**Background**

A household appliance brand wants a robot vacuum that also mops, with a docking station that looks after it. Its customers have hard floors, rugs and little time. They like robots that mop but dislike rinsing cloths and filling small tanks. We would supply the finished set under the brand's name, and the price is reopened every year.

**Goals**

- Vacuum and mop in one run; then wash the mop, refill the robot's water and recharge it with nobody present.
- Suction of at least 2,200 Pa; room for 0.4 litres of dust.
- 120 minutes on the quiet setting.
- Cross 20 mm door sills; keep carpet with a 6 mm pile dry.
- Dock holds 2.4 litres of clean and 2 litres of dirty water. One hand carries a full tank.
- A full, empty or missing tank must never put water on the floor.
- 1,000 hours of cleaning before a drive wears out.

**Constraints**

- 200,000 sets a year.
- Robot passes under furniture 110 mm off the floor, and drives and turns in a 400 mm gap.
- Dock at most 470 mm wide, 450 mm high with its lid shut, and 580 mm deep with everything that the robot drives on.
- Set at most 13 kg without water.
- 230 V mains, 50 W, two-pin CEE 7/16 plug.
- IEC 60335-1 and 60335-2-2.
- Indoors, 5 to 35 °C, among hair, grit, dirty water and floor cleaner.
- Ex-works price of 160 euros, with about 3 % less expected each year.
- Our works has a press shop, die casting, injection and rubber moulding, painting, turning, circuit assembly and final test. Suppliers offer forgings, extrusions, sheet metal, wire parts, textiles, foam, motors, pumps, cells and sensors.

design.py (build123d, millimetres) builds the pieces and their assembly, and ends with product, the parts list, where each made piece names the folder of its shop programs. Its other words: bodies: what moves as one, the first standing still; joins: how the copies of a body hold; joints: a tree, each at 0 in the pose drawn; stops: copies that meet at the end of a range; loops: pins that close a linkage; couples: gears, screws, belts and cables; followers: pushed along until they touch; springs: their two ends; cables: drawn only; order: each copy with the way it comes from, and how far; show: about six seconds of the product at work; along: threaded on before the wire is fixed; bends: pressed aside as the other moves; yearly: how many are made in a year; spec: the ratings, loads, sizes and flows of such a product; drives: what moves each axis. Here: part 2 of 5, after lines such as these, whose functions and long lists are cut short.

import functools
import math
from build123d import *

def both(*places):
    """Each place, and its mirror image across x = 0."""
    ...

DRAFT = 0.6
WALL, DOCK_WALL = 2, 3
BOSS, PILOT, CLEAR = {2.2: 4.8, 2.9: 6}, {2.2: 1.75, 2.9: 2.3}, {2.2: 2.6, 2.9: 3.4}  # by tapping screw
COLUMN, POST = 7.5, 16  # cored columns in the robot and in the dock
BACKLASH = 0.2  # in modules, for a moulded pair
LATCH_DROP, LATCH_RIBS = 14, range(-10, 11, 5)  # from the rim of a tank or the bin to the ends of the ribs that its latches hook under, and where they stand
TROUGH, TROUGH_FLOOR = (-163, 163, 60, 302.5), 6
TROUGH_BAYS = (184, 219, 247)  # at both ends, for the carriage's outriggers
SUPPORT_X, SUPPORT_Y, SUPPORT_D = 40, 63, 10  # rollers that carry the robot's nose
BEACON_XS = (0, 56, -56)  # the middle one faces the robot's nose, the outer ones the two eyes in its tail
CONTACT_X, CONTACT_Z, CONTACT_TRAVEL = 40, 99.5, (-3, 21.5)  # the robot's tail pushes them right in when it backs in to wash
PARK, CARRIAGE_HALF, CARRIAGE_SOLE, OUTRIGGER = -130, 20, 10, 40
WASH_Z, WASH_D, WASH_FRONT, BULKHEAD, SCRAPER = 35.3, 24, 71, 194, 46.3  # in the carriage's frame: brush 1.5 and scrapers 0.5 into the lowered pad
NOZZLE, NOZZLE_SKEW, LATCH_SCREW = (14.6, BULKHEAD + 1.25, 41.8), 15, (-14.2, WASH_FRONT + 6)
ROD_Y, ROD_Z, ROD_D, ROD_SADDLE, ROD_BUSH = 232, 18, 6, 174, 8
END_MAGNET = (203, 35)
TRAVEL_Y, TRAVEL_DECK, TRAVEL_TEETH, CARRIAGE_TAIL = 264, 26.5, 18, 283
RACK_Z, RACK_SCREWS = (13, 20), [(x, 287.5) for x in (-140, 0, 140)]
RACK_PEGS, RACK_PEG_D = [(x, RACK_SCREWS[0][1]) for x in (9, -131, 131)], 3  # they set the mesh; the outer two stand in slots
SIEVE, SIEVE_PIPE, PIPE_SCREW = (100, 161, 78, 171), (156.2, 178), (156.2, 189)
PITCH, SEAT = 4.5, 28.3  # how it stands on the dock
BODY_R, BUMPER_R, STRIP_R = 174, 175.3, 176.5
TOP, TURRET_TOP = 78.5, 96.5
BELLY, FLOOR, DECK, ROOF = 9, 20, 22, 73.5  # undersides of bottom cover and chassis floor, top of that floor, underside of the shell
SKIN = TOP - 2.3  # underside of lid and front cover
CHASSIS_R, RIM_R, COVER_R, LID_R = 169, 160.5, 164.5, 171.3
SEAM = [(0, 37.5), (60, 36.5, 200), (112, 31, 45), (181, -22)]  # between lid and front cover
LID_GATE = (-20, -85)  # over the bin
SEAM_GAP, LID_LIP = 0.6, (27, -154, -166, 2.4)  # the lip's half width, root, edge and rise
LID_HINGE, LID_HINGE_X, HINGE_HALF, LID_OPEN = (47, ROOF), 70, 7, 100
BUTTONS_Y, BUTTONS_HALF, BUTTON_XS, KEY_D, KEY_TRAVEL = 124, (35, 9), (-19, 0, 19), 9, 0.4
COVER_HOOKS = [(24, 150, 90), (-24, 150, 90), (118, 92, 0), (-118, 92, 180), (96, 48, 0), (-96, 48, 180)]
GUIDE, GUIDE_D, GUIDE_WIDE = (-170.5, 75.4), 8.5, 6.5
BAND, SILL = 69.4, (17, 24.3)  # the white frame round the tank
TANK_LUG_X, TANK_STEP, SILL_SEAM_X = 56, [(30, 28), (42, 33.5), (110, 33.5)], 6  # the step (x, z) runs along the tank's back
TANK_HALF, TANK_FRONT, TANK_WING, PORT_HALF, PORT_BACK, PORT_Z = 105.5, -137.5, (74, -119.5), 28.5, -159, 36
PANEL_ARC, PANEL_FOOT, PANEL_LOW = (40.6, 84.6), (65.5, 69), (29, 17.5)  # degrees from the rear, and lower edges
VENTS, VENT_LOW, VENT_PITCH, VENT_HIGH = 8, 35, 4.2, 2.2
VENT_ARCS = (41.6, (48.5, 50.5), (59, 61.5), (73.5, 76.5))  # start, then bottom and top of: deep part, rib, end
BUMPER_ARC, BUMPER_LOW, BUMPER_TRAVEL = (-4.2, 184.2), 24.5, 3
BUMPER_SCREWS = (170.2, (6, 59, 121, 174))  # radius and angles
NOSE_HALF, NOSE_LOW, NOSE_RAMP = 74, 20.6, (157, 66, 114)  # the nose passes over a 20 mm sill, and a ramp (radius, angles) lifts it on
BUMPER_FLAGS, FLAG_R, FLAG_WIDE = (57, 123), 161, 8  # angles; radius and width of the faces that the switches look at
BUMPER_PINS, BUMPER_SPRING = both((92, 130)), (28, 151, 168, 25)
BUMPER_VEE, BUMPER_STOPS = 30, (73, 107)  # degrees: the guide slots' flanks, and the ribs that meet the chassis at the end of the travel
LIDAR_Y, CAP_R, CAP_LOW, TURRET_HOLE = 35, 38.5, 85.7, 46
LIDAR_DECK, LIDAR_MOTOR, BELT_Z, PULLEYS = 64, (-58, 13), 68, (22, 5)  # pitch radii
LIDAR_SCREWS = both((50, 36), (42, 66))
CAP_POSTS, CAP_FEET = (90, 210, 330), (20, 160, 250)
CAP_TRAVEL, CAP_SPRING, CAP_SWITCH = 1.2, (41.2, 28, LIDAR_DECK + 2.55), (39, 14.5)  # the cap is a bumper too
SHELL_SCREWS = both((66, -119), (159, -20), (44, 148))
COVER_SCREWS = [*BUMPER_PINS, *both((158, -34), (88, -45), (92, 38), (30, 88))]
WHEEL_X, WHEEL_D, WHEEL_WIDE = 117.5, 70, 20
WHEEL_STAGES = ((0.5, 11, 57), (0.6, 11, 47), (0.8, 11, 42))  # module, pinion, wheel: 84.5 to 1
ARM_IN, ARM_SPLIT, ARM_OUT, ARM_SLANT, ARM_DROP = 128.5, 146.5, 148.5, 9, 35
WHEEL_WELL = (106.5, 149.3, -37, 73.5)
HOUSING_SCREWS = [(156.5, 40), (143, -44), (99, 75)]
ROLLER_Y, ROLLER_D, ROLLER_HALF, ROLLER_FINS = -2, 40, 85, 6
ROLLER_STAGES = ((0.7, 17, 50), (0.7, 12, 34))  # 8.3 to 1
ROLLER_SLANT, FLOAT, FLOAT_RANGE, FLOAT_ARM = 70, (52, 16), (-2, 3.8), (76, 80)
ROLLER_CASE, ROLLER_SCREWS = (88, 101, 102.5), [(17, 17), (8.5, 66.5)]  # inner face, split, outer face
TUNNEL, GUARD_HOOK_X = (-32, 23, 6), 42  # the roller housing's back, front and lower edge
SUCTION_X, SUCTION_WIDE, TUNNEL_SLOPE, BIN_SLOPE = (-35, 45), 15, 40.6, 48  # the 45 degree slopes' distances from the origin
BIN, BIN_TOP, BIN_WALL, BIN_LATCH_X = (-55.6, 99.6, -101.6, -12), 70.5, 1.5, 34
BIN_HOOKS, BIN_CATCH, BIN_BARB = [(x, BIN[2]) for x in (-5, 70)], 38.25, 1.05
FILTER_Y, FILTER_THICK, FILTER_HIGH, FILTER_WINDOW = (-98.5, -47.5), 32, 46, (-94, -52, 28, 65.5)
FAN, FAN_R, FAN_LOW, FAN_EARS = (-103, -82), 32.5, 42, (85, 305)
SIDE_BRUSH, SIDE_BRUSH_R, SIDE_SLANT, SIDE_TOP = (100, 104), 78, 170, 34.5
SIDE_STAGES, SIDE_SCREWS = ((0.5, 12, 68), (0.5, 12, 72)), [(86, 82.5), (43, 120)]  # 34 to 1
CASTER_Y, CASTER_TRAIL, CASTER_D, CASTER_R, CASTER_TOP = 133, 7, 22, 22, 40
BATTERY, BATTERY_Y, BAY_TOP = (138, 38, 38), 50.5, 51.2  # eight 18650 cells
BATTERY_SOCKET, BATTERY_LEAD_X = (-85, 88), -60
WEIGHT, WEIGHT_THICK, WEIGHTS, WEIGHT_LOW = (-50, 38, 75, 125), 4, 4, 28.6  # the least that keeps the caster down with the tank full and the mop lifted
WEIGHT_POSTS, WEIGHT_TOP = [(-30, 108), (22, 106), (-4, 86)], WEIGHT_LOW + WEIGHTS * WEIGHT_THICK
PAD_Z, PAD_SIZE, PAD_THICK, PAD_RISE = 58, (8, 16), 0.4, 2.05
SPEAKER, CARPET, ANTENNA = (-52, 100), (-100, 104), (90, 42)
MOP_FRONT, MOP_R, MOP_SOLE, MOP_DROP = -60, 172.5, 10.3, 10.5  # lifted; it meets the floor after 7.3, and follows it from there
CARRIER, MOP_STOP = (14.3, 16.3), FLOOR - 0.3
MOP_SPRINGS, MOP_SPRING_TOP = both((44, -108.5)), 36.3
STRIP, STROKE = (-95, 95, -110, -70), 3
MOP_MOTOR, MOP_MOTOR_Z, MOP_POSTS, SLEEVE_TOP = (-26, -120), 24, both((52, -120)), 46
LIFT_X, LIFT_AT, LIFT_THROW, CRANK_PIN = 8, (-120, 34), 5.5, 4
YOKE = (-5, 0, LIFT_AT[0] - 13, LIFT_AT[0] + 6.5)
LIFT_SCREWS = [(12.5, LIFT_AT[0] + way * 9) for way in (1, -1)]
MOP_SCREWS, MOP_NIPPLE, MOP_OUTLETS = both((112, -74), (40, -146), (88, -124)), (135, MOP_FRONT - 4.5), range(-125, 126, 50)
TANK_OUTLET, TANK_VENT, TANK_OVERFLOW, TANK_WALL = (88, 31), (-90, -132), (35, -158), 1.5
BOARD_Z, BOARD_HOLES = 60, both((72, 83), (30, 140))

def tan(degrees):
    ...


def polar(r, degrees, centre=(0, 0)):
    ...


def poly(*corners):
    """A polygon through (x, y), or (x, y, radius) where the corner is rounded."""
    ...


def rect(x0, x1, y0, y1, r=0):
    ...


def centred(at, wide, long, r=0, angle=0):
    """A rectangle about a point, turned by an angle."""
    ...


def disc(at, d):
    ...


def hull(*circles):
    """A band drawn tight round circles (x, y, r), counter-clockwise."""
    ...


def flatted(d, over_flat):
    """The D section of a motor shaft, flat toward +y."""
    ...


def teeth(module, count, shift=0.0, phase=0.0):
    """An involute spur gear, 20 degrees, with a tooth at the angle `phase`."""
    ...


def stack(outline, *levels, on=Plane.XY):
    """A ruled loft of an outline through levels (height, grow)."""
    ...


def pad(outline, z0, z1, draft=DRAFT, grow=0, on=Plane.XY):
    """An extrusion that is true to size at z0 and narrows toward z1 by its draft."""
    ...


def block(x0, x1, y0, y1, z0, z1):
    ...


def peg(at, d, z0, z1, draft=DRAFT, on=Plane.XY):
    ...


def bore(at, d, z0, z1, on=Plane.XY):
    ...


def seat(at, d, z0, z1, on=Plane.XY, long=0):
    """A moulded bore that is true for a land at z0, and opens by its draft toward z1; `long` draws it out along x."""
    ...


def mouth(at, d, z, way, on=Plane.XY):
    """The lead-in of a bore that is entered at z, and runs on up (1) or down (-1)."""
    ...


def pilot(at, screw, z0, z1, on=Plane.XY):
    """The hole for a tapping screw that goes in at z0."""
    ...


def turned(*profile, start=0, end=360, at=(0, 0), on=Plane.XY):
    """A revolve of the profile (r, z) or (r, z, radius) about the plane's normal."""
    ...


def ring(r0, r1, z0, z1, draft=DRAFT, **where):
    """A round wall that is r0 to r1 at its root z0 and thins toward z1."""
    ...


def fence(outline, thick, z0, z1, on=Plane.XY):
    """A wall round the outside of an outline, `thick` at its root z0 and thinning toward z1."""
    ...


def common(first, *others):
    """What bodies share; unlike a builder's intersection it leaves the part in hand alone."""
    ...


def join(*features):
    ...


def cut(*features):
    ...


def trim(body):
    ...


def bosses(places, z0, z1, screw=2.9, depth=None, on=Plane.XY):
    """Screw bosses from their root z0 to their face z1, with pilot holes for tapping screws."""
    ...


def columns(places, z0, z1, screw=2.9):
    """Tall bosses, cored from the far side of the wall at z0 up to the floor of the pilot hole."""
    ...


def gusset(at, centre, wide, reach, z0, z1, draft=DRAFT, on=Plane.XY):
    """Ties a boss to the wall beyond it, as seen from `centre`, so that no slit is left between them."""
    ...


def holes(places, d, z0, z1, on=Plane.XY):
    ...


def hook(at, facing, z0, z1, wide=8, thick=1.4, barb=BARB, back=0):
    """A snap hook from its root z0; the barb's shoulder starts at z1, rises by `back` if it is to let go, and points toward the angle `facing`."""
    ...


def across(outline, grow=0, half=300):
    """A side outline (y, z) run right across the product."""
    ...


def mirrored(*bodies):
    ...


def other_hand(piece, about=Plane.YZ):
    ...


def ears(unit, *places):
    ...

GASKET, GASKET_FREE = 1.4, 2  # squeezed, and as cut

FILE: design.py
def make_tank_latch():
    """Stays clipped on the lid. Its leg hooks under the ribs of the tank, and a finger behind the flared end frees it with 9 N."""
    top, catch = GASKET + 2.2, -LATCH_DROP - 0.05
    section = poly((-0.85, catch - 0.5), (-0.85, catch), (0.1, catch), (0.1, 0.05), (-2.1, 0.05), (-2.1, GASKET - 0.05), (0.1, GASKET - 0.05), (0.1, top), (-4.42, top), (-4.45, top - 0.7),
                   (-5.6, top - 0.7), (-7.4, top + 0.6), (-7.4, top + 1.4), (1.7, top + 1.4, 1.5), (1.35, catch - 2), (3, catch - 6.6), (1.6, catch - 7))
    with BuildPart() as latch:
        join(stack(section, (-12, -0.11), (0, 0), (12, -0.11), on=Plane.YZ))
    return latch.part


def make_tank_seat():
    """A rubber socket in the well's floor: the tank's spigot plugs in above, and a hose goes on below."""
    with BuildPart() as seat:
        join(turned((6.3, 1.5), (11, 1.5), (11, 0), (9.2, 0), (9.2, -3.05), (9.7, -3.05), (8.8, -8), (4.5, -12), (4.5, -22), (2.8, -22), (2.8, -10.5), (5.45, -7.5), (5.5, 0)))
    return seat.part


def make_spout():
    with BuildPart() as spout:
        join(turned((1.17, -20), (1.8, -20), (2.35, -17), (2.5, -3.5), (5, -3.5), (5, -2), (2.78, -2), (2.7, 4), (2.4, 6), (2.2, 14), (1.18, 14), (1, -2.7)))
    return spout.part


def make_support_roller():
    r = SUPPORT_D / 2
    half = [(1.95, 7), (1.97, 4), (2.3, 4), (2.35, 1.4), (r - 1.3, 1.4), (r - 1.25, 3.8), (r - 0.05, 3.8)]
    with BuildPart() as roller:
        join(turned((0, 7), *half, (r, 0), *[(u, -v) for u, v in half[::-1]], (0, -7)))
    return roller.part


def u_slot(at, wide, z1):
    """A round-ended slot that opens upward to z1, or downward if z1 lies below `at`."""
    u, z = at
    way = math.copysign(1, z1 - z)
    return poly((u - wide / 2 - 0.1, z1), (u - wide / 2, z - way * wide / 2, wide / 2 - 0.02), (u + wide / 2, z - way * wide / 2, wide / 2 - 0.02), (u + wide / 2 + 0.1, z1))


WASH_TILT = Pos(0, ROD_Y, ROD_Z) * Rot(PITCH, 0, 0) * Pos(0, -ROD_Y, -ROD_Z)  # the carriage leans about its rod as the robot's pad does
LEVEL = WASH_TILT.inverse()
NOZZLE_PLANE = Plane(NOZZLE, x_dir=(*polar(1, -NOZZLE_SKEW), 0), z_dir=(*polar(1, -90 - NOZZLE_SKEW), 0))


def level_under(z):
    """All that lies under a height of the dock, in the carriage's frame."""
    return LEVEL * block(-80, 80, 0, 360, -60, z)


def bush_seat(out=OUTRIGGER + 1):
    return bore((ROD_Y, ROD_Z), ROD_BUSH - 0.09, 0, out, Plane.YZ).fuse(mouth((ROD_Y, ROD_Z), ROD_BUSH - 0.09, OUTRIGGER - 0.2, -1, Plane.YZ))


def make_carriage():
    half, deck, ledge, root = CARRIAGE_HALF, TRAVEL_DECK, WASH_Z + 3, 5
    level = lambda y, z: tuple((LEVEL * Pos(0, y, z)).position)[1:]
    side = poly((WASH_FRONT + 0.4, root), (WASH_FRONT + 0.8, ledge), (WASH_FRONT + 11, ledge), (WASH_FRONT + 15, SCRAPER), (BULKHEAD - 6, SCRAPER), (BULKHEAD - 1, ledge), (215, ledge),
                level(TRAVEL_Y - 18, deck), level(TRAVEL_Y + 2, deck), level(TRAVEL_Y + 4, RACK_Z[0] - 0.3), level(CARRIAGE_TAIL, RACK_Z[0] - 0.3), (CARRIAGE_TAIL - 0.4, root))
    motor = (0, level(TRAVEL_Y, deck - 1.25)[0])
    with BuildPart() as carriage:
        join(mirrored(common(pad(rect(half - 2.8, half, 0, 300), root, 50), across(side))))  # the walls' upper edges scrape the pad
        join(pad(rect(-half + 1, half - 1, WASH_FRONT, WASH_FRONT + 3), 20, WASH_Z - 6), pad(rect(-5, 5, WASH_FRONT, WASH_FRONT + 3), 20, WASH_Z + 2.2))
        join(pad(rect(-half + 1, half - 1, BULKHEAD - 0.25, BULKHEAD + 2.62), 10, WASH_Z + 10),
             mirrored(block(4.4, 5.8, BULKHEAD + 1, BULKHEAD + 2.5, WASH_Z - 9, WASH_Z + 9)))  # with two lands for the motor's face
        join(common(pad(rect(-half + 1, half - 1, TRAVEL_Y - 15, TRAVEL_Y - 12.4), root, 40), level_under(deck - 1)),
             common(block(-half + 1, half - 1, TRAVEL_Y - 14.8, TRAVEL_Y + 2, 0, 40).fuse(pad(rect(-14, 14, TRAVEL_Y - 5, TRAVEL_Y + 14, 8), 0, 40, 0)),
                 level_under(deck)).cut(level_under(deck - 2.5)))
        join(common(block(-half + 1, half - 1, TRAVEL_Y - 14, TRAVEL_Y + 2, root, 40), level_under(deck - 1))
             .cut(pad(rect(2.8 - half, half - 2.8, TRAVEL_Y - 12.4, 300), root, 40)))  # under the deck, the draft runs the other way
        join([gusset(LATCH_SCREW, polar(1, a, LATCH_SCREW), 3, 4, top, 20, -DRAFT) for a, top in ((0, WASH_Z + 2), (90, WASH_Z - 6.5))])
        outriggers = fence(rect(3 - OUTRIGGER, OUTRIGGER - 3, ROD_Y - 6.4, ROD_Y + 6.4, 1), 3, root, ROD_Z + 8)  # set the bushes far enough apart not to cock on the rod
        join(mirrored(common(outriggers, block(half - 1.5, 50, 200, 260, 0, 50))))
        bosses([LATCH_SCREW], 20, WASH_Z + 2.2, 2.2, 12)
        cut(level_under(CARRIAGE_SOLE), pad(u_slot((0, WASH_Z), 4.3, 50), -WASH_FRONT + 1, -WASH_FRONT - 4, 0, on=Plane.XZ), pad(u_slot((0, 0), 4.7, 10), -4, 4, 0, on=NOZZLE_PLANE))
        cut([pad(u_slot((x, WASH_Z), d, 50), -BULKHEAD + 0.5, -BULKHEAD - 3, 0, on=Plane.XZ) for x, d in ((0, 7.2), (8.5, 3.3), (-8.5, 3.3))])
        holes([motor], 7.1, 15, 30)
        holes(both((8.5, motor[1])), 3.5, 15, 30)
        cut(mirrored(bush_seat()), across(u_slot(END_MAGNET, 5.1, 50)))
    return carriage.part


def make_nozzle():
    """Squirts clean water aslant onto the brush, which carries it up into the pad."""
    with BuildPart() as nozzle:
        join(turned((1.15, -11), (2.2, -11), (2.32, 0), (2.28, 4), (1.05, 4), (1, 0)))
    return nozzle.part


def make_brush_latch():
    left, right = 2.7 - CARRIAGE_HALF, LATCH_SCREW[0] + 3.2
    with BuildPart() as latch:
        join(pad(poly((left, WASH_FRONT, 1), (8, WASH_FRONT, 1), (8, WASH_FRONT + 3.5, 1), (right, WASH_FRONT + 3.5, 1), (right, WASH_FRONT + 9, 1), (left, WASH_FRONT + 9, 1)), 0, 2))
        holes([LATCH_SCREW], CLEAR[2.2], 0, 2)
    return latch.part


def rack_teeth(module, start, count):
    """Corners (along, height over the pitch line) of a rack's teeth; the first gap lies at `start`."""
    pitch, flank = math.pi * module, tan(20)
    gap = pitch / 4 + BACKLASH * module / 4
    return [(start + k * pitch + way * (gap + h * flank), h) for k in range(count) for way, h in ((-1, 0.95 * module), (-1, -1.25 * module), (1, -1.25 * module), (1, 0.95 * module))]


def make_wash_rack():
    line, (low, high) = TRAVEL_Y + TRAVEL_TEETH / 2, RACK_Z
    edge = [(x, line - h) for x, h in rack_teeth(1, PARK - 4 * math.pi, 92)]
    with BuildPart() as rack:
        join(pad(poly((-147, line - 0.95), *edge, (147, line - 0.95), (147, line + 3.5), (-147, line + 3.5)), low, high, 0),
             pad(rect(-147, 147, line + 3, RACK_SCREWS[0][1] + 3.5), high, high - WALL))
        holes(RACK_SCREWS, CLEAR[2.9] + 0.4, low, high)
        holes(RACK_PEGS[:1], RACK_PEG_D + 0.1, low, high)
        cut([pad(hull(*[(x + way, y, RACK_PEG_D / 2 + 0.05) for way in (0.6, -0.6)]), low, high, 0) for x, y in RACK_PEGS[1:]])
    return rack.part


def make_wash_pinion():
    """Its hub ends just over the trough's floor, so that it cannot drop out of mesh."""
    foot = TROUGH_FLOOR + 1.2 - RACK_Z[0]
    with BuildPart() as pinion:
        join(pad(teeth(1, TRAVEL_TEETH, 0, 90), 0, 7, 0), peg((0, 0), 8, 0, foot))
        cut(turned((3.9, 7), (3.95, 2), (5.9, 2), (5.95, 7)), pad(flatted(4, 3.5), 0, 7, 0, -0.04), peg((0, 0), 4.6, 0, foot, -DRAFT))
    return pinion.part


def make_guide_rod():
    with BuildPart() as rod:
        Cylinder(ROD_D / 2, 2 * TROUGH_BAYS[0] - 0.2, rotation=(0, 90, 0))
    return rod.part


def make_sieve():
    """Lies on four feet in the right end of the trough, keeps hair from the suction pipe, and lifts out by its tab."""
    (x0, x1, y0, y1), low = SIEVE, TROUGH_FLOOR + 1
    with BuildPart() as sieve:
        join(pad(rect(*SIEVE, 4), low, low + WALL), pad(rect(x1 - 7, x1 - 5, y0 + 3, y0 + 21, 0.9), low + 1, 26))
        join([peg((x, y), 3, low, TROUGH_FLOOR) for x in (x0 + 3, x1 - 3) for y in (y0 + 3, y1 - 3)])
        cut([pad(centred((x, y), 1.5, 22), low, low + WALL, 0) for x in range(x0 + 6, x1 - 10, 4) for y in range(y0 + 18, y1 - 10, 28)])
    return sieve.part


def make_suction_pipe():
    """Its foot continues the sieve's plate, so that it draws from under the sieve."""
    (x, y), low = SIEVE_PIPE, TROUGH_FLOOR + 1
    with BuildPart() as pipe:
        join(pad(rect(x - 10, TROUGH[1] - 0.3, SIEVE[3] + 0.3, PIPE_SCREW[1] + 4, 1), low, low + WALL), peg(SIEVE_PIPE, 9, low + 1, 30))
        join([peg((u, y - 4.5), 2.4, low, TROUGH_FLOOR) for u in (x - 7.5, x + 4.5)])
        cut(peg(SIEVE_PIPE, 5.6, 31, low, -DRAFT))
        holes([PIPE_SCREW], CLEAR[2.2], low, low + WALL)
    return pipe.part


# ---------------------------------------------------------------- robot: outside

ORIGIN, LIDAR = (0, 0), (0, LIDAR_Y)


def body_r(z):
    return BODY_R + (45 - z) * tan(DRAFT)


def rear(degrees):
    """The angles that span so far to each side of the robot's rear."""
    return dict(start=270 - degrees, end=270 + degrees)


def ahead_of_seam(grow, z0=70, z1=90, draft=0):
    half = SEAM[1:] + [(SEAM[-1][0], 220)]
    return pad(poly(*half, *[(-c[0], *c[1:]) for c in half[::-1]]), z0, z1, draft, grow)


def lens(half_wide, half_long, y):
    """The buttons' outline: two arcs that meet in rounded tips."""
    r = (half_wide ** 2 + half_long ** 2) / (2 * half_long) * 0.75
    return poly((half_wide + 2, y, 1.2), (0, y + half_long * 1.6, r), (-half_wide - 2, y, 1.2), (0, y - half_long * 1.6, r))


BUTTONS = lens(*BUTTONS_HALF, BUTTONS_Y)
SILL_NOTCH = poly((-27, -180), (-8, -165.5, 6), (8, -165.5, 6), (27, -180))
SWITCH = ((6, 11, 6.5), [(0, 9)])  # reflective optical switch, looking along its +x
SENSOR = ((8, 18, 12), [(0, 12.5)])  # infrared transceiver or wall sensor, looking along its +x
HANGING = Rot(180, 0, 0)
BUMPER_SWITCHES = [Pos(*polar(154, a), ROOF - 6) * Rot(0, 0, a) * HANGING for a in BUMPER_FLAGS]
RECEIVER_AT, WALL_SENSOR_AT = Pos(0, 154, ROOF - 6) * Rot(0, 0, 90) * HANGING, Pos(155.5, 20, ROOF - 6) * HANGING
TAIL_EYES = [Pos(x, TANK_FRONT + 7.2, ROOF - 6) * Rot(0, 0, -90) * HANGING for x in BEACON_XS[1:]]  # they see and call the dock through the smoked tank
SHELL_SENSOR_SCREWS = ears(SWITCH, *BUMPER_SWITCHES) + ears(SENSOR, RECEIVER_AT, WALL_SENSOR_AT, *TAIL_EYES)
SHELL_CUP = ROOF - 2.6
BIN_TABS = rect(BIN_LATCH_X - 14, BIN_LATCH_X + 14, BIN[2] - 3, BIN[3] + 3, 2)  # for the latches of the bin's lid


def tank_window():
    return block(-TANK_HALF - 0.3, TANK_HALF + 0.3, -190, -110, SILL[1], BAND)


def sill_marks():
    """A notch under each of the tank's lugs, and two seams in the sill's recess."""
    return mirrored(block(TANK_LUG_X - 6, TANK_LUG_X + 6, -190, -150, SILL[1] - 1.5, SILL[1]), block(SILL_SEAM_X - 0.3, SILL_SEAM_X + 0.3, -175, -165.1, *SILL))


DRIVE_RELIEF = rect(ROLLER_CASE[0] - 42, ROLLER_CASE[2] + 2, 3, 27, 3)  # room for the roller's drive as it floats up


def make_upper_shell():
    top, (y, z) = ROOF + WALL, LID_HINGE
    with BuildPart() as shell:
        join(turned((0, ROOF), (RIM_R, ROOF), (RIM_R, top), (0, top)))
        join(turned((RIM_R - 5, ROOF), (body_r(ROOF) - 2.1, ROOF), (body_r(BAND) - 2.1, BAND), (body_r(BAND), BAND), (body_r(TOP), TOP - 0.7, 1.5), (LID_R + 0.4, TOP - 0.7),
                    (LID_R + 0.35, top), (RIM_R - 5, top), **rear(PANEL_ARC[1])))
        frame = turned((body_r(SILL[0]) - 2.1, SILL[0]), (body_r(SILL[0]), SILL[0]), (body_r(BAND), BAND), (body_r(BAND) - 2.1, BAND), **rear(PANEL_ARC[0] - 0.1))
        notch = common(pad(SILL_NOTCH, *SILL, 0, 2.1), bore(ORIGIN, 2 * BODY_R - 1, *SILL))
        join(frame.cut(tank_window()).fuse(*notch.solids()).cut(pad(SILL_NOTCH, SILL[0] - 1, SILL[1] + 1, 0), *sill_marks()))
        join(common(pad(SILL_NOTCH, BAND, ROOF + 0.5, -DRAFT, 2.2),
             bore(ORIGIN, 2 * BODY_R - 2, BAND, TOP)).cut(pad(SILL_NOTCH, BAND, ROOF + 0.5, DRAFT, -0.1)))  # a rib over the notch
        cut(pad(poly((-LID_LIP[0], TOP + 1), (4 - LID_LIP[0], top), (LID_LIP[0] - 4, top), (LID_LIP[0], TOP + 1)), 160, 180, 0, on=Plane.XZ))  # finger recess
        join(mirrored(pad(rect(GUIDE_WIDE / 2 + 0.3, GUIDE_WIDE / 2 + 3.3, GUIDE[0] - 2.4, GUIDE[0] + 2.4, 0.5), top - 0.5, GUIDE[1] + 1.6),
                      block(GUIDE_WIDE / 2 + 0.3, GUIDE_WIDE / 2 + 3.3, GUIDE[0] - 2, GUIDE[0] + 2.4, ROOF - 1, ROOF)))
        cut(block(-GUIDE_WIDE / 2 - 0.3, GUIDE_WIDE / 2 + 0.3, -180, GUIDE[0] + GUIDE_D / 2 + 0.4, GUIDE[1] - GUIDE_D / 2 - 0.3, TOP),
            across(poly((GUIDE[0] - 0.96, TOP), (GUIDE[0] - 0.96, GUIDE[1] - 1, 0.95), (GUIDE[0] + 0.96, GUIDE[1] - 1, 0.95), (GUIDE[0] + 0.96, TOP)), half=6.1))
        join([peg(p, 10.4, ROOF + 0.5, SHELL_CUP) for p in SHELL_SCREWS], pad(BUTTONS, ROOF + 0.5, ROOF - 0.7, grow=5))
        join(mirrored(pad(centred((LID_HINGE_X, y), 2 * HINGE_HALF + 12, 7.6, 1), ROOF + 0.5, z - 3.8)),
             [pad(centred(polar(0.9, a, (u, v)), 1.8, 10, angle=a), ROOF + 0.5, ROOF - 5.5) for u, v, a in COVER_HOOKS])
        bosses(SHELL_SENSOR_SCREWS, ROOF + 0.5, ROOF - 6, 2.2, 6.2)
        cut([peg(p, 6.6, top, SHELL_CUP + WALL) for p in SHELL_SCREWS], pad(BUTTONS, top, ROOF + 1.3, grow=3))
        holes(SHELL_SCREWS, CLEAR[2.9], SHELL_CUP - 1, top)
        holes([(x, BUTTONS_Y) for x in BUTTON_XS], 3, ROOF - 2, top)
        cut(pad(DRIVE_RELIEF, ROOF, ROOF + 1, 20))
        cut(pad(rect(*BIN, 4), ROOF - 1, top + 1, 0, 0.6), bore(LIDAR, 2 * TURRET_HOLE, ROOF - 1, top + 1), block(-14, BIN_LATCH_X - 14, -14, 0, ROOF - 1, top + 1),
            pad(BIN_TABS, ROOF - 1, top + 1, 0, 3.4))
        cut(mirrored(block(LID_HINGE_X - HINGE_HALF - 0.25, LID_HINGE_X + HINGE_HALF + 0.25, y - 26, y + 5, z - 5, top + 1),
                     pad(u_slot(LID_HINGE, 3.9, top + 1), LID_HINGE_X - HINGE_HALF - 4.3, LID_HINGE_X + HINGE_HALF + 4.3, 0, on=Plane.YZ)))
        cut([pad(centred(polar(-1.2, a, (u, v)), 2.4, 8.8, angle=a), ROOF - 1, top + 1, 0) for u, v, a in COVER_HOOKS])
    return shell.part


PANEL_PULL = Plane((0, 0, 0), x_dir=(*polar(1, sum(PANEL_ARC) / 2), 0), z_dir=(*polar(1, sum(PANEL_ARC) / 2 - 90), 0))  # of the right panel


def along_panel(degrees):
    return BODY_R * math.sin(math.radians(degrees - sum(PANEL_ARC) / 2))


def side_panel(open_vents):
    """The right-hand panel: eight slots, shallow toward the tank and deep, or open, further on."""
    (a0, a1), (start, deep, rib, end), thick = PANEL_ARC, VENT_ARCS, 2.4
    cone = lambda inset: turned((body_r(10) - inset, 10), (180, 10), (180, 75), (body_r(75) - inset, 75), start=290, end=370)
    outline = poly((along_panel(a0) - 3, PANEL_LOW[0]), (along_panel(PANEL_FOOT[0]), PANEL_LOW[0], 1.5), (along_panel(PANEL_FOOT[1]) - 6, PANEL_LOW[1], 2),
                   (along_panel(a1) + 3, PANEL_LOW[1]), (along_panel(a1) + 3, BAND - 0.2), (along_panel(a0) - 3, BAND - 0.2))
    shallow, sunk, through = [], [], []
    for k in range(VENTS):
        z, at = VENT_LOW + k * VENT_PITCH, lambda pair: along_panel(pair[0] + (pair[1] - pair[0]) * k / (VENTS - 1))
        slot = lambda u0, u1, draft=0: pad(rect(u0, u1, z - VENT_HIGH / 2, z + VENT_HIGH / 2), 150, 180, draft, 20 * tan(draft), PANEL_PULL)
        shallow.append(slot(along_panel(start), at(deep)))
        (through if open_vents else sunk).extend([slot(at(deep), at(rib) - 1, DRAFT), slot(at(rib) + 1, at(end), DRAFT)] if open_vents else [slot(at(deep), at(end))])
    with BuildPart() as panel:
        join(common(turned((body_r(10) - thick, 10), (body_r(10), 10), (body_r(75), 75), (body_r(75) - thick, 75), start=270 + a0, end=270 + a1),
                    pad(outline, 100, 200, 0, on=PANEL_PULL)))
        join(turned((body_r(66) - 3.9, 67.2), (body_r(66) - 2.15, 66.5), (body_r(73) - 2.15, 73),
             (body_r(73) - 3.9, 73), start=272 + a0, end=268 + a1))  # laps the shell's band
        cut(common(Compound(shallow), cone(0.4)))
        cut(through or common(Compound(sunk), cone(1.3)))
    return panel.part


def make_right_panel():
    return side_panel(False)


def make_left_panel():
    return other_hand(side_panel(True))


def lip_form(drop):
    """The swell at the lid's rear edge that a finger goes under."""
    half, root, edge, rise = LID_LIP
    section = lambda y, high: (Plane.XZ.location * Pos(0, 0, -y) * poly((-half - 6, SKIN + 0.6 - drop), (-half, TOP - drop - 0.3), (9 - half, TOP - drop + high, 12),
            (half - 9, TOP - drop + high, 12), (half, TOP - drop - 0.3), (half + 6, SKIN + 0.6 - drop))()).outer_wire()
    return Solid.make_loft([section(root, -0.2), section(edge - 6, rise * 1.5)], ruled=True)


def make_robot_lid():
    half, _, edge, _ = LID_LIP
    with BuildPart() as lid:
        join(turned((0, SKIN), (LID_R, SKIN), (LID_R - 0.05, TOP, 1.2), (0, TOP), start=90, end=450))
        join(common(lip_form(0), bore(ORIGIN, 2 * LID_R - 1.4, 70, 90)))
        cut(lip_form(2.3), pad(poly((-half - 4, -176), (8 - half, edge, 10), (half - 8, edge, 10), (half + 4, -176)), 70, 90, 0))
        cut(ahead_of_seam(SEAM_GAP / 2 + 0.7, SKIN - 0.1, TOP + 0.1, 15), bore(LIDAR, 2 * TURRET_HOLE, 70, 90))
        join([peg(p, 4, SKIN + 0.5, ROOF + WALL) for p in [*both((90, -130)), LID_GATE]])  # rests, and the gate's pad
    return lid.part


def make_lid_hinge():
    """A gooseneck about the origin, which lifts the lid clear of the front cover."""
    top, half, inner, outer = SKIN - LID_HINGE[1], HINGE_HALF, 13.4, 17.4
    lean = half * tan(DRAFT)
    both_ways = lambda outline: stack(outline, (-half, -lean), (0, 0), (half, -lean))
    neck = turned((inner, 0), (inner + lean, -half), (outer - lean, -half), (outer, 0), (outer - lean, half), (inner + lean, half), start=160, end=272)
    with BuildPart() as arm:
        join(neck.cut(block(-30, 30, top - 1, 30, -10, 10)), both_ways(rect(-25, -inner - 0.2, top - 2.6, top)),
             both_ways(poly((-1, 0), (-1, 0.6 - outer), (1, 0.2 - outer), (3, 2 - outer), (3, 0))))
        join(both_ways(disc(ORIGIN, 5)), peg(ORIGIN, 3.6, half, half + 4), peg(ORIGIN, 3.6, -half, -half - 4))
    return arm.part


HOOK_CATCH = ROOF - 5.6


def make_front_cover():
    y = LID_HINGE[0]
    with BuildPart() as cover:
        join(turned((0, SKIN), (COVER_R, SKIN), (COVER_R - 0.05, TOP, 1.2), (0, TOP), start=-90, end=270))
        trim(ahead_of_seam(-SEAM_GAP / 2))
        cut(bore(LIDAR, 2 * TURRET_HOLE, 70, 90), pad(BUTTONS, SKIN - 1, TOP + 1, 0, 0.2))
        join([(hook((u, v), a, SKIN + 0.2, HOOK_CATCH), pad(centred((u, v), 2, 9, angle=a), SKIN + 0.2, ROOF + WALL)) for u, v, a in COVER_HOOKS])
        join(ring(RIM_R - 2.6, RIM_R - 1.2, SKIN + 0.2, ROOF + WALL, start=8, end=172),
             ring(TURRET_HOLE + 2, TURRET_HOLE + 3.4, SKIN + 0.2, ROOF + WALL, start=20, end=160, at=LIDAR))
        join(mirrored([block(LID_HINGE_X + u - 1.5, LID_HINGE_X + u + 1.5, y - 3, y + 3, ROOF + WALL, SKIN + 0.2)
             for u in (-HINGE_HALF - 2.5, HINGE_HALF + 2.5)]))  # keep the hinge pins down
    return cover.part


def make_button_strip():
    with BuildPart() as strip:
        join(pad(BUTTONS, SKIN, TOP), pad(BUTTONS, ROOF + 1.3, SKIN, 0, 2.6))
        cut(pad(BUTTONS, ROOF + 1.3, TOP - 1.4, grow=-1.2), [bore((x, BUTTONS_Y), KEY_D + 0.3, SKIN, TOP) for x in BUTTON_XS])
    return strip.part


def make_key():
    """Stands over a switch of the main board, which springs it back."""
    r, low, high, cap, switch = KEY_D / 2, ROOF + 1.55 + KEY_TRAVEL, TOP - 1.45, TOP + KEY_TRAVEL, BOARD_Z + BOARD_THICK + 5.2
    with BuildPart() as key:
        join(turned((0, switch), (1.25, switch), (1.4, cap - 1.6), (r - 1.3, cap - 1.6), (r - 1.25, low), (r + 0.7, low), (r + 0.7, high), (r, high), (r - 0.03, cap, 0.4), (0, cap)))
    return key.part


def make_guide_roller():
    with BuildPart() as roller:
        join(turned((1.08, -GUIDE_WIDE / 2), (GUIDE_D / 2 - 0.1, -GUIDE_WIDE / 2, 0.6), (GUIDE_D / 2, 0), (GUIDE_D / 2 - 0.1, GUIDE_WIDE / 2, 0.6), (1.08, GUIDE_WIDE / 2)))
    return roller.part


BUMPER_SPAN = dict(start=BUMPER_ARC[0], end=BUMPER_ARC[1])
BUMPER_BOSSES = [polar(BUMPER_SCREWS[0], a) for a in BUMPER_SCREWS[1]]
BUMPER_IN, BUMPER_TOP, FLANGE = BUMPER_R - 2.6, TOP - 1.2, (BELLY + 2.3, BELLY + 4.3)
WINDOW_Z = ROOF - 12


def bumper_windows():
    return [pad(centred((0, WINDOW_Z), 20, 10, 2), -160, -190, 0, on=Plane.XZ), pad(centred((WALL_SENSOR_AT.position.Y, WINDOW_Z), 20, 10, 2), 160, 190, 0, on=Plane.YZ)]


def pad_windows():
    return [pad(centred(p, PAD_SIZE[0] + 1, PAD_SIZE[1] + 0.4, 0.2), -160, -190, 0, on=Plane.XZ) for p in both((CONTACT_X - 0.2, PAD_Z))]


def bumper_inside(z):
    return BUMPER_IN + (z - BUMPER_LOW) * tan(DRAFT)

def make_bumper():
    x, _, rest, z = BUMPER_SPRING
    with BuildPart() as bumper:
        join(turned((BUMPER_IN, BUMPER_LOW), (BUMPER_R, BUMPER_LOW), (BUMPER_R - (BUMPER_TOP - BUMPER_LOW) * tan(DRAFT), BUMPER_TOP, 1.2), (bumper_inside(BUMPER_TOP), BUMPER_TOP),
                    **BUMPER_SPAN))
        # windows, bosses, stops
        cut(bumper_windows(), pad_windows())
        join([(peg(p, BOSS[2.2], z, FLANGE[1]), peg(p, BOSS[2.2], z, BUMPER_LOW + 14), gusset(p, ORIGIN, 2.6, 3.6, BUMPER_LOW, BUMPER_LOW + 14)) for p in BUMPER_BOSSES])
        join([pad(centred(polar(RIM_R + BUMPER_TRAVEL + 5, a), 10.2, 2.2, angle=a), BUMPER_LOW, BUMPER_LOW + 10) for a in BUMPER_STOPS])
        cut([(pilot(p, 2.2, FLANGE[1], FLANGE[1] + 9), peg(p, 2.2, BUMPER_LOW + 14, BUMPER_LOW)) for p in BUMPER_BOSSES])
        join(mirrored(block(x - 3, x + 3, rest, rest + 3.4, BUMPER_LOW, z + 2.6), block(x - 3, x + 3, rest, rest + 1.8, z - 2.4, z),
                      block(x - 0.7, x + 0.7, rest - 5, rest + 1, z - 1.5, z + 1.5)))
        flag = rect(FLAG_R + 0.5, BUMPER_IN + 1.1, -1, 1), rect(FLAG_R, FLAG_R + WALL, -FLAG_WIDE / 2, FLAG_WIDE / 2)
        join([Rot(0, 0, a) * pad(outline, BUMPER_LOW, ROOF - 5) for a in BUMPER_FLAGS for outline in flag])
    return bumper.part


def make_bumper_pane():
    with BuildPart() as pane:
        join(common(turned((bumper_inside(WINDOW_Z - 8) - 1.55, WINDOW_Z - 8), (bumper_inside(WINDOW_Z - 8) - 0.05, WINDOW_Z - 8), (bumper_inside(WINDOW_Z + 8) - 0.05, WINDOW_Z + 8),
                           (bumper_inside(WINDOW_Z + 8) - 1.55, WINDOW_Z + 8), start=-8, end=8), pad(centred((0, WINDOW_Z), 26, 15, 2), 160, 190, 0, on=Plane.YZ)))
    return pane.part


def make_bumper_window():
    """The smoked band on the bumper's top, through which the robot sees the dock's beacon."""
    with BuildPart() as band:
        join(turned((COVER_R - 0.5, ROOF + 0.5), (bumper_inside(ROOF + 0.5), ROOF + 0.5), (bumper_inside(BUMPER_TOP), BUMPER_TOP), (BUMPER_IN - 1.5, BUMPER_TOP),
                    (COVER_R + 3.5, SKIN - 0.3), (COVER_R - 0.5, SKIN - 0.3), **BUMPER_SPAN))
        trim(Pos(0, BUMPER_TRAVEL, 0) * ahead_of_seam(-SEAM_GAP))
    return band.part


def nose_relief(grow=0):
    return pad(poly((-NOSE_HALF - 5, 10), (-NOSE_HALF, NOSE_LOW), (NOSE_HALF, NOSE_LOW), (NOSE_HALF + 5, 10)), -100, -230, 0, grow, Plane.XZ)


def make_bumper_strip():
    """Its slots are vees: the springs centre them on their pins, and a knock from the side moves the bumper across and back, onto that side's switch."""
    (low, high), go = FLANGE, BUMPER_TRAVEL
    corners = [(0, 0), (go, go * tan(BUMPER_VEE)), (go, go + 0.3), (-go, go + 0.3), (-go, go * tan(BUMPER_VEE))]
    with BuildPart() as strip:
        join(turned((COVER_R + 1, low), (STRIP_R - 0.8, low, 4), (STRIP_R, BUMPER_LOW - 2, 2), (BUMPER_R, BUMPER_LOW), (BUMPER_IN + 0.9, BUMPER_LOW), (BUMPER_IN + 0.6, high, 0.4),
                    (COVER_R + 1, high), **BUMPER_SPAN))
        join([common(pad(rect(x - 11, x + 11, y - 8.5, 160, 3), low, high, 0), bore(ORIGIN, 2 * COVER_R + 6, low, high)) for x, y in BUMPER_PINS])  # guide tongues
        cut([pad(hull(*[(x + u, y + v, 4.85) for u, v in corners]), low, high, 0) for x, y in BUMPER_PINS], nose_relief())
        holes(BUMPER_BOSSES, CLEAR[2.2], low, high)
    return strip.part


CAP_SCREWS, CAP_SPIGOT = [polar(42, a, LIDAR) for a in CAP_FEET], LIDAR_DECK - WALL - 0.2
CAP_LUG = CAP_SPRING[1] + BUMPER_SPRING[2] - BUMPER_SPRING[1]


def make_turret_cap():
    low, (x, y, z), (u, v) = ROOF + 1.5, CAP_SPRING, CAP_SWITCH
    with BuildPart() as cap:
        join(turned((0, TURRET_TOP), (CAP_R - 2.2, TURRET_TOP - 0.4, 2.5), (CAP_R - 0.1, CAP_LOW + 4, 6), (CAP_R, CAP_LOW), (CAP_R - 2, CAP_LOW), (CAP_R - 2.2, CAP_LOW + 4),
                    (CAP_R - 3.6, TURRET_TOP - 2.4), (0, TURRET_TOP - 2), at=LIDAR))
        join(turned((CAP_R + 0.5, low), (TURRET_HOLE - 1.5, low), (TURRET_HOLE - 1.55, low + 2, 0.8), (CAP_R + 0.5, low + 2.4), at=LIDAR))
        waist = poly((-2.3, low - 1), (2.3, low - 1), (2.4, CAP_LOW - 1.6, 2), (4, CAP_LOW + 0.3),
            (-4, CAP_LOW + 0.3), (-2.4, CAP_LOW - 1.6, 2))
        post = common(turned((CAP_R - 1.7, low), (CAP_R + 1.4, low), (CAP_R + 1.3, low + 2.2), (CAP_R + 0.45, low + 2.6), (CAP_R + 0.02, CAP_LOW), (CAP_R - 0.3, CAP_LOW + 0.5),
                             (CAP_R - 1.9, CAP_LOW + 0.5), start=-10, end=10), pad(waist, 30, 45, 0, on=Plane.YZ))
        join([Pos(*LIDAR, 0) * Rot(0, 0, a) * post for a in CAP_POSTS])
        # feet whose spigots slide in the lidar base, the spring's lug and roof, and the vane that enters the switch
        join([(pad(hull((*polar(1.6, a + 90, p), 2.4), (*polar(1.6, a - 90, p), 2.4)), low + 0.5, LIDAR_DECK), bore(p, 4.2, LIDAR_DECK, CAP_SPIGOT)) for p, a in zip(CAP_SCREWS, CAP_FEET)])
        join(pad(rect(x - 2.4, x + 1.5, CAP_LUG - 0.1, CAP_LUG + 2), low + 0.5, LIDAR_DECK + 0.5), pad(rect(x - 0.8, x + 0.8, y + 2, CAP_LUG + 1), low + 0.5, z + 2.8),
             pad(rect(u - 0.75, u + 0.75, v + 0.5, v + 4.5), low + 0.5, LIDAR_DECK + 2.6))
        cut([pilot(p, 2.2, CAP_SPIGOT, CAP_SPIGOT + 11) for p in CAP_SCREWS])
    return cap.part


TANK_SIDE = [(PORT_HALF, PORT_BACK, 0), (PORT_HALF, -190), (TANK_HALF, -190), (TANK_HALF, TANK_WING[1], 3), (*TANK_WING, 3), (TANK_WING[0], TANK_FRONT, 3)]
TANK_PLAN = poly(*TANK_SIDE, *[(-c[0], *c[1:]) for c in TANK_SIDE[::-1]])
TANK_LOW, TANK_RIM_Z = SILL[1] + 0.2, BAND - 2.2
OVERFLOW_TOP, PORT_FACE = TANK_RIM_Z - 3, PORT_BACK - 6


def tank_form(z0, z1, grow=0, draft=DRAFT):
    return common(pad(TANK_PLAN, z0, z1, draft, grow), pad(disc(ORIGIN, 2 * BODY_R - 0.4), z0, z1, draft, grow))


def make_water_tank():
    with BuildPart() as tank:
        join(tank_form(TANK_RIM_Z, TANK_LOW), peg(TANK_OUTLET, 6, -TANK_WING[1] + 1.5, -TANK_WING[1] - 8, on=Plane.XZ))
        cut(tank_form(TANK_RIM_Z, TANK_LOW + TANK_WALL, -TANK_WALL))
        cut(bore(TANK_OUTLET, 3, -TANK_WING[1] + 4, -TANK_WING[1] - 9, Plane.XZ), bore((0, PORT_Z), 7, -PORT_BACK + 1, -PORT_BACK - 4, Plane.XZ))
        skirt = poly(*TANK_STEP, (TANK_STEP[-1][0], SILL[0]), (-TANK_STEP[-1][0], SILL[0]), *[(-x, z) for x, z in TANK_STEP[::-1]])
        cut(pad(skirt, 125, 190, 0, on=Plane.XZ).cut(pad(disc(ORIGIN, 2 * BODY_R - 1.1), TANK_RIM_Z, 10)))
        join(peg(TANK_OVERFLOW, 6.6, TANK_LOW + 1, OVERFLOW_TOP))  # lets the air out on refilling, and then the surplus, down onto the mop
        cut(peg(TANK_OVERFLOW, 3, OVERFLOW_TOP, TANK_LOW - 1, -DRAFT))
        join([common(pad(centred((x, -163), 11, 30, 1), TANK_LOW, TANK_LOW + 2.4), ring(BODY_R - 2, BODY_R + 0.8, TANK_LOW, TANK_LOW + 2.4))
             for x in (TANK_LUG_X, -TANK_LUG_X)])  # the two lugs on its lower edge
    return tank.part


def make_tank_top():
    with BuildPart() as top:
        join(tank_form(TANK_RIM_Z, BAND - 0.2), tank_form(TANK_RIM_Z + 0.5, TANK_RIM_Z - 2, -TANK_WALL - 0.1).cut(tank_form(TANK_RIM_Z, TANK_RIM_Z - 3, -TANK_WALL - 1.4, 0)))
        cut(bore(TANK_VENT, 2, TANK_RIM_Z, BAND), bore(TANK_VENT, 8.6, BAND - 0.5, BAND))
    return top.part


def make_port_block():
    """Fills the middle of the tank's back: the latch's pocket, a finger bar and the refill port."""
    back, half, low, high, bar = -PORT_BACK, PORT_HALF - 0.1, TANK_LOW, BAND - 0.2, (46, 51)
    wall = lambda z0, z1, w=half - 2.4: rect(-w, w, z0, z1, 0.6)
    with BuildPart() as port:
        join(pad(rect(-half, half, low, high, 0.8), back, 180, on=Plane.XZ))
        trim(bore(ORIGIN, 2 * BODY_R - 0.2, 0, 80))
        join(common(pad(wall(bar[0], bar[1] - 0.1, 24.5), 168, 180, on=Plane.XZ), bore(ORIGIN, 2 * BODY_R + 1.4, 0, 80)))
        cut(pad(wall(low + 2.2, 43), back + 1.8, 180, -DRAFT, on=Plane.XZ), pad(wall(bar[0] - 1.2, bar[0]), 170.8, 180, -DRAFT, on=Plane.XZ),
            pad(wall(bar[1], high - 2.2), back + 1.8, 180, -DRAFT, on=Plane.XZ), pad(wall(44.8, bar[1] - 1.8), back, 169.2, on=Plane.XZ))
        cut(pad(rect(-18.3, 18.3, 60, high + 1), back + 1.8, 180, -DRAFT, on=Plane.XZ))
        join(pad(u_slot((0, PORT_Z), 14, 44), back + 1, -PORT_FACE, on=Plane.XZ), [pad(rect(x - 0.8, x + 0.8, 50.5, high - 1), back + 1, 171.5, on=Plane.XZ) for x in (19.3, -19.3)])
        lands = poly((6, 1 - back - 2), (half - 1, 1 - back - 2), (half - 1, -171), (15, -171))  # the pocket's floor is a funnel between them
        join(mirrored(common(pad(lands, low + 1, low + 4, 0), pad(rect(0, 40, low, low + 3.2), back, 180, on=Plane.XZ))))
        cut(seat((0, PORT_Z), 7, back, -PORT_FACE, Plane.XZ))
    return port.part


def make_tank_catch():
    """A spring tongue: its barb stands behind the shell's band until a finger pulls the tongue down."""
    back = PORT_BACK - 1.8
    section = poly((back, 51), (back, BAND - 1.2, 2), (-168, BAND - 1), (-170.7, BAND + 0.8), (-171.4, BAND + 0.8), (-171.4, BAND - 1), (-172, BAND - 1), (-172, 62), (-170.6, 62),
                   (-170.6, BAND - 2.5), (back - 1.4, BAND - 2.6, 0.8), (back - 1.4, 54), (-168, 52.6), (-168, 51))
    with BuildPart() as catch:
        join(stack(section, (-18, -0.17), (0, 0), (18, -0.17), on=Plane.YZ))
        cut(mirrored(pad(rect(-175, -165, BAND - 1.1, BAND + 2), 9.5, 19, -DRAFT, on=Plane.YZ)))
    return catch.part


def mop_form(z0, z1, grow=0, draft=DRAFT):
    notch = poly((-30, -180), (0, -162, 24), (30, -180))
    return common(pad(disc(ORIGIN, 2 * MOP_R), z0, z1, draft, grow), pad(rect(-190, 190, -190, MOP_FRONT), z0, z1, draft, grow)).cut(pad(notch, z0, z1, -draft, -grow))


def make_mop_plate():
    top, (x0, x1, y0, y1) = MOP_SOLE + WALL, STRIP
    with BuildPart() as plate:
        join(mop_form(MOP_SOLE, CARRIER[0] - 0.3))
        cut(mop_form(CARRIER[0], top, -WALL))
        join(mirrored(ring(MOP_R - 2.2, MOP_R - 0.05, top, PANEL_LOW[0] - 0.6, start=270 + 42.5, end=270 + 64)))  # grips
        join([peg(p, 8, top - 0.5, CARRIER[0]) for p in MOP_SCREWS])
        cut([peg(p, 4.8, MOP_SOLE, top + 0.1) for p in MOP_SCREWS], pad(rect(x0 - STROKE / 2, x1 + STROKE / 2, y0, y1, 3), MOP_SOLE, top, 0, 0.2))
        holes(MOP_SCREWS, CLEAR[2.2], MOP_SOLE, CARRIER[0])
        holes([(x, MOP_NIPPLE[1]) for x in MOP_OUTLETS], 0.5, MOP_SOLE, top)  # they throttle the manifold, so that all get the same
        holes([TANK_OVERFLOW], 8, MOP_SOLE, top)
    return plate.part


CLOTH, CLOTH_HALF = 3, 136  # thickness; half width, as far as the wash brush reaches


def make_mop_manifold():
    """A channel, welded over the plate's outlets."""
    (x, y), low = MOP_NIPPLE, MOP_SOLE + WALL
    plan = centred((0, y), 2 * x + 6, 4.6, 2)
    with BuildPart() as manifold:
        join(pad(plan, low, low + 4.1), peg(MOP_NIPPLE, 4.2, low + 4, DECK + 8))
        cut(pad(plan, low, low + 3, grow=-1.1), peg(MOP_NIPPLE, 1.6, low, 40, -DRAFT))
    return manifold.part


def make_mop_cloth():
    x0, x1, y0, y1 = STRIP
    with BuildPart() as cloth:
        join(common(mop_form(0, CLOTH, 0.6, 0), block(-CLOTH_HALF, CLOTH_HALF, -190, 0, -1, CLOTH + 1)))
        cut(pad(rect(x0 - STROKE / 2, x1 + STROKE / 2, y0, y1, 3), 0, CLOTH, 0, 0.5))
    return cloth.part


def make_scrub_pad():
    """Goes to and fro with the strip, in the cloth's window."""
    with BuildPart() as cloth:
        join(pad(rect(*STRIP, 3), 0, CLOTH, 0))
    return cloth.part



def spacing(stages):
    """Distances of a gear train's shafts from its motor."""
    return [sum(m * (a + b) / 2 for m, a, b in stages[:k]) for k in range(len(stages) + 1)]


def shafts(stages, output, slant):
    """The shafts of a straight train, from the motor to the output; the motor lies at the angle `slant` from the output."""
    return [polar(spacing(stages)[-1] - s, slant, output) for s in spacing(stages)]


AXLE, ROLLER = (0, WHEEL_D / 2), (ROLLER_Y, ROLLER_D / 2)
ARM_SHAFTS, ROLLER_SHAFTS, SIDE_SHAFTS = shafts(WHEEL_STAGES, AXLE, ARM_SLANT), shafts(ROLLER_STAGES, ROLLER, ROLLER_SLANT), shafts(SIDE_STAGES, SIDE_BRUSH, SIDE_SLANT)
PIVOT, SLEEVE_D, TRUNNION_D = ARM_SHAFTS[0], 32, 10
CLIFF, MOP_PUMP = ((18, 8, 11), [(-12.5, 0)]), ((22, 36, 24), [(0, 22), (0, -22)])
CLIFF_PLACES = [Pos(side * x, y, DECK + 5) * Rot(0, 0, 90 - 90 * side) for x, y in ((66, 133), (130, 82), (125, -47)) for side in (1, -1)]
MOP_PUMP_AT = Pos(116, -88, DECK + 6)
FAN_SCREWS = [polar(FAN_R + 5, a, FAN) for a in FAN_EARS]
BAY = centred((0, BATTERY_Y), BATTERY[0] + 1, BATTERY[1] + 1, 1)
DUCT_MOUTH = BIN[0] - 1.45


def duct_form(grow=0):
    low = pad(hull((*FAN, 22), (DUCT_MOUTH - 7, FILTER_Y[0] + 5, 6), (DUCT_MOUTH - 7, FILTER_Y[1] - 5, 6)), DECK, FAN_LOW - 2 + grow, grow=grow)
    return low.fuse(pad(rect(DUCT_MOUTH - 12.5, DUCT_MOUTH, FILTER_Y[0] - 1.4, FILTER_Y[1] + 1.4, 1), DECK, BIN_TOP + grow, grow=grow))


def make_chassis():
    well, x, (seat_x, seat_y, _, _) = rect(*WHEEL_WELL, 1.5), WHEEL_WELL, BUMPER_SPRING
    tank_bay = poly(*TANK_SIDE[2:], *[(-c[0], *c[1:]) for c in TANK_SIDE[:1:-1]])
    with BuildPart() as chassis:
        join(turned((0, FLOOR), (CHASSIS_R, FLOOR), (CHASSIS_R, DECK), (0, DECK)))
        # walls: wheel wells, battery bay, bin bay, tank bay, caster cup, front rim, side walls
        join(mirrored(fence(well, 2, DECK, PIVOT[1])), pad(BAY, DECK, BAY_TOP, grow=WALL), fence(BAY, WALL, FLOOR, BELLY + 2.2),
             common(fence(rect(BIN[0] + 0.2, BIN[1] - 0.2, BIN[2] + 0.2, 0, 3.8), 2.6, DECK, ROOF - 0.2), block(-99, 199, -199, TUNNEL[0] - 3.5, 0, 99)),
             common(fence(tank_bay, 2.3, DECK, BAND - 3), pad(disc(ORIGIN, 2 * CHASSIS_R - 1), DECK, BAND)),
             peg((0, CASTER_Y), 2 * CASTER_R + 6, DECK, 28), peg((0, CASTER_Y), 11, 27, CASTER_TOP),
             [ring(RIM_R - 2, RIM_R, DECK, 50, start=a, end=b) for a, b in ((61, 76.5), (83.5, 96.5), (103.5, 119))],
             [ring(CHASSIS_R - 3.2, CHASSIS_R - 0.5, DECK, BAND - 3.5, start=a, end=b) for a, b in ((13, 22), (31, 53), (127, 149), (158, 169), (181, 192), (309.8, 359))])
        cut(mirrored(pad(well, FLOOR - 1, DECK, 0)), pad(BAY, FLOOR - 1, BAY_TOP - WALL), peg((0, CASTER_Y), 2 * CASTER_R + 2, FLOOR - 1, 26),
            pad(rect(-101, x[0] - 2, TUNNEL[0] - 3.5, BATTERY_Y - 22.6, 2), FLOOR - 1, DECK + 1, 0), pad(SILL_NOTCH, FLOOR - 1, DECK + 1, 0, 2.6),
            [pad(centred((u, v - 1.5), 12, 10, 2), FLOOR - 1, DECK + 1, 0) for u, v in BUMPER_BOSSES])
        cut(mirrored(pad(u_slot(PIVOT, SLEEVE_D + 0.4, 50), x[0] - 3, x[0] + 1, 0, on=Plane.YZ), pad(u_slot(PIVOT, TRUNNION_D + 0.3, 50), x[1] - 1, x[1] + 3, 0, on=Plane.YZ)),
            pad(rect(BIN[0] - 4, BIN[0] + 5, FILTER_Y[0] - 1.7, FILTER_Y[1] + 1.7), DECK, ROOF, -DRAFT), pad(BIN_TABS, BIN_TOP - LATCH_DROP - 8, ROOF, -DRAFT, 2.3),
            [pad(centred((x, TANK_FRONT), 20, 8), ROOF - 19, ROOF, -DRAFT) for x in BEACON_XS[1:]],
            [pad(centred(p, 17, 8), DECK, ROOF, -DRAFT) for p in BIN_HOOKS], pad(u_slot((BATTERY_LEAD_X, 15), 8, BELLY), -BATTERY_Y - 18, -BATTERY_Y - 23, 0, on=Plane.XZ),
            pad(u_slot(TANK_OUTLET, 9, BAND), -TANK_WING[1] + 1, -TANK_WING[1] - 4, 0, on=Plane.XZ))
        cut([block(u - 8.3, u + 8.3, v - 1.3, v + 4, FLOOR - 1, DECK) for u, v in BIN_HOOKS])  # windows under the barbs
        join([hook(p, 90, FLOOR, BIN_CATCH, 14, 2, BIN_BARB, BIN_BARB) for p in BIN_HOOKS])
        # ribs: tank rails, bin stops, bumper spring seats, speaker ring, duct and lift motor cradles, the duct's sill, the overflow's collar, seats of the counterweight, sleeves of the mop's posts and springs
        join([pad(rect(u - 0.8, u + 0.8, -math.sqrt((CHASSIS_R - 2) ** 2 - u * u), TANK_FRONT + 1), DECK, TANK_LOW) for u in (-80, -42, 42, 80)],
             [common(pad(rect(u - 0.8, u + 0.8, -50, TUNNEL[0] - 3.6), DECK, 40), below_slope(BIN_SLOPE - 0.1)) for u in (-48, 90)],
             mirrored(pad(rect(seat_x - 4.6, seat_x + 4.6, seat_y - 2, seat_y), DECK, 29),
                      [pad(rect(u - 0.8, u + 0.8, seat_y - 1, seat_y + 4), DECK, 28) for u in (seat_x - 3.7, seat_x + 3.7)]),
             ring(14.1, 15.6, DECK, DECK + 4, at=SPEAKER), ring(22.2, 23.6, DECK, DECK + 2.5, at=FAN, start=120, end=255), ring(8.1, 9.9, DECK, DECK + 6, at=CARPET),
             [pad(rect(u - 0.8, u + 0.8, LIFT_SCREWS[1][1] + 1, LIFT_SCREWS[0][1] - 1), DECK, LIFT_AT[1] - 5) for u in (LIFT_X + 2, LIFT_X + 7, LIFT_X + 20)],
             pad(rect(DUCT_MOUTH - 1.8, DUCT_MOUTH, FILTER_WINDOW[0] - 0.1, FILTER_WINDOW[1] + 0.1), DECK, FILTER_WINDOW[2]),
             peg(TANK_OVERFLOW, 8.8, DECK, TANK_LOW - 0.3), [peg(p, 9.8, DECK, MOP_SPRING_TOP + WALL) for p in MOP_SPRINGS],
             [pad(centred(p, 14, 1.6, angle=a), DECK, WEIGHT_LOW) for p in WEIGHT_POSTS for a in (0, 90)], [peg(p, 8.4, DECK, SLEEVE_TOP) for p in MOP_POSTS])
        # underneath: saddles of the roller housing, keepers of the bumper
        join(mirrored(pad(rect(FLOAT_ARM[1] + 0.3, FLOAT_ARM[1] + 2.3, FLOAT[0] - 6, FLOAT[0] + 6), FLOOR, FLOAT[1]),
                      [pad(centred((BUMPER_PINS[0][0] + u, BUMPER_PINS[0][1] - 3), 1.5, 14), FLOOR, FLANGE[1] + 0.25) for u in (-7, 7)]))
        cut(mirrored(bore(FLOAT, 5.3, FLOAT_ARM[1], FLOAT_ARM[1] + 3, Plane.YZ)))
        join([gusset(p, ORIGIN, COLUMN - 0.6, r - math.hypot(*p), z, DECK, -DRAFT) for places, r, z in ((SHELL_SCREWS[2:4], CHASSIS_R - 2, BAND - 4),
             (SHELL_SCREWS[4:], RIM_R - 1, 49.5), (both(HOUSING_SCREWS[0]), CHASSIS_R - 2, PIVOT[1] - 0.5)) for p in places])
        join(mirrored([gusset(p, polar(-1, a, p), COLUMN - 0.6, reach, z, DECK, -DRAFT)
             for p, a, reach, z in ((HOUSING_SCREWS[0], 180, 6.2, PIVOT[1] - 0.6), (HOUSING_SCREWS[1], 90, 6, PIVOT[1] - 0.6), (SHELL_SCREWS[0], -20, 7.4, BAND - 4))]),
             [gusset(p, polar(1, 90, p), wide, reach, z, DECK, -DRAFT)
                 for p, wide, reach, z in ((FAN_SCREWS[1], COLUMN - 0.6, 5.6, FAN_LOW - 0.5), (LIFT_SCREWS[1], 4.4, 7.4, LIFT_AT[1] + 4))])
        columns(SHELL_SCREWS, FLOOR, SHELL_CUP)
        columns(BOARD_HOLES, FLOOR, BOARD_Z)
        columns(both(*HOUSING_SCREWS), FLOOR, PIVOT[1])
        columns(FAN_SCREWS, FLOOR, FAN_LOW)
        columns(WEIGHT_POSTS, FLOOR, WEIGHT_TOP - 0.3)
        bosses(LIDAR_SCREWS, BAY_TOP - 0.5, LIDAR_DECK - WALL, depth=9.5)
        bosses(SIDE_SCREWS, DECK, SIDE_TOP - WALL, depth=10)
        bosses(ears(MOP_PUMP, MOP_PUMP_AT), DECK, MOP_PUMP_AT.position.Z, depth=9)
        bosses(ears(CLIFF, *CLIFF_PLACES), DECK, DECK + 5, 2.2, 5.6)
        bosses(LIFT_SCREWS, DECK, LIFT_AT[1] + 4.9, 2.2, 15)
        bosses(COVER_SCREWS, FLOOR, BELLY + 5, depth=8.5)
        cut([pad(centred(tuple(p.position), *CLIFF[0][:2], 1), FLOOR - 1, DECK + 1, 0, 0.3) for p in CLIFF_PLACES],
            pad(rect(*YOKE), FLOOR - 1, DECK + 1, 0, 0.6), [peg(p, 6.4, FLOOR, MOP_SPRING_TOP) for p in MOP_SPRINGS],
            [bore(p, d, FLOOR - 1, z) for p, d, z in ((MOP_MOTOR, 27.6, DECK + 1), (SIDE_BRUSH, 13.2, DECK + 1),
                (CARPET, 16.2, DECK + 1), (MOP_NIPPLE, 8, DECK + 1), (TANK_OVERFLOW, 6, TANK_LOW), ((0, CASTER_Y), 7.3, 50))],
            [seat(p, 4.2, FLOOR, SLEEVE_TOP, long=long) for p, long in zip(MOP_POSTS, (0, 0.6))], bore(SPEAKER, 22, FLOOR - 1, DECK + 1),
            pad(centred(BATTERY_SOCKET, 10.3, 6.3), FLOOR - 1, DECK + 1, 0))
    return chassis.part


def below_slope(distance):
    """All that lies under the 45 degree plane at a distance from the origin: the roller's side of it."""
    rise = distance * math.sqrt(2)
    return across(poly((-150, rise - 150), (150, rise + 150), (150, rise - 150)))
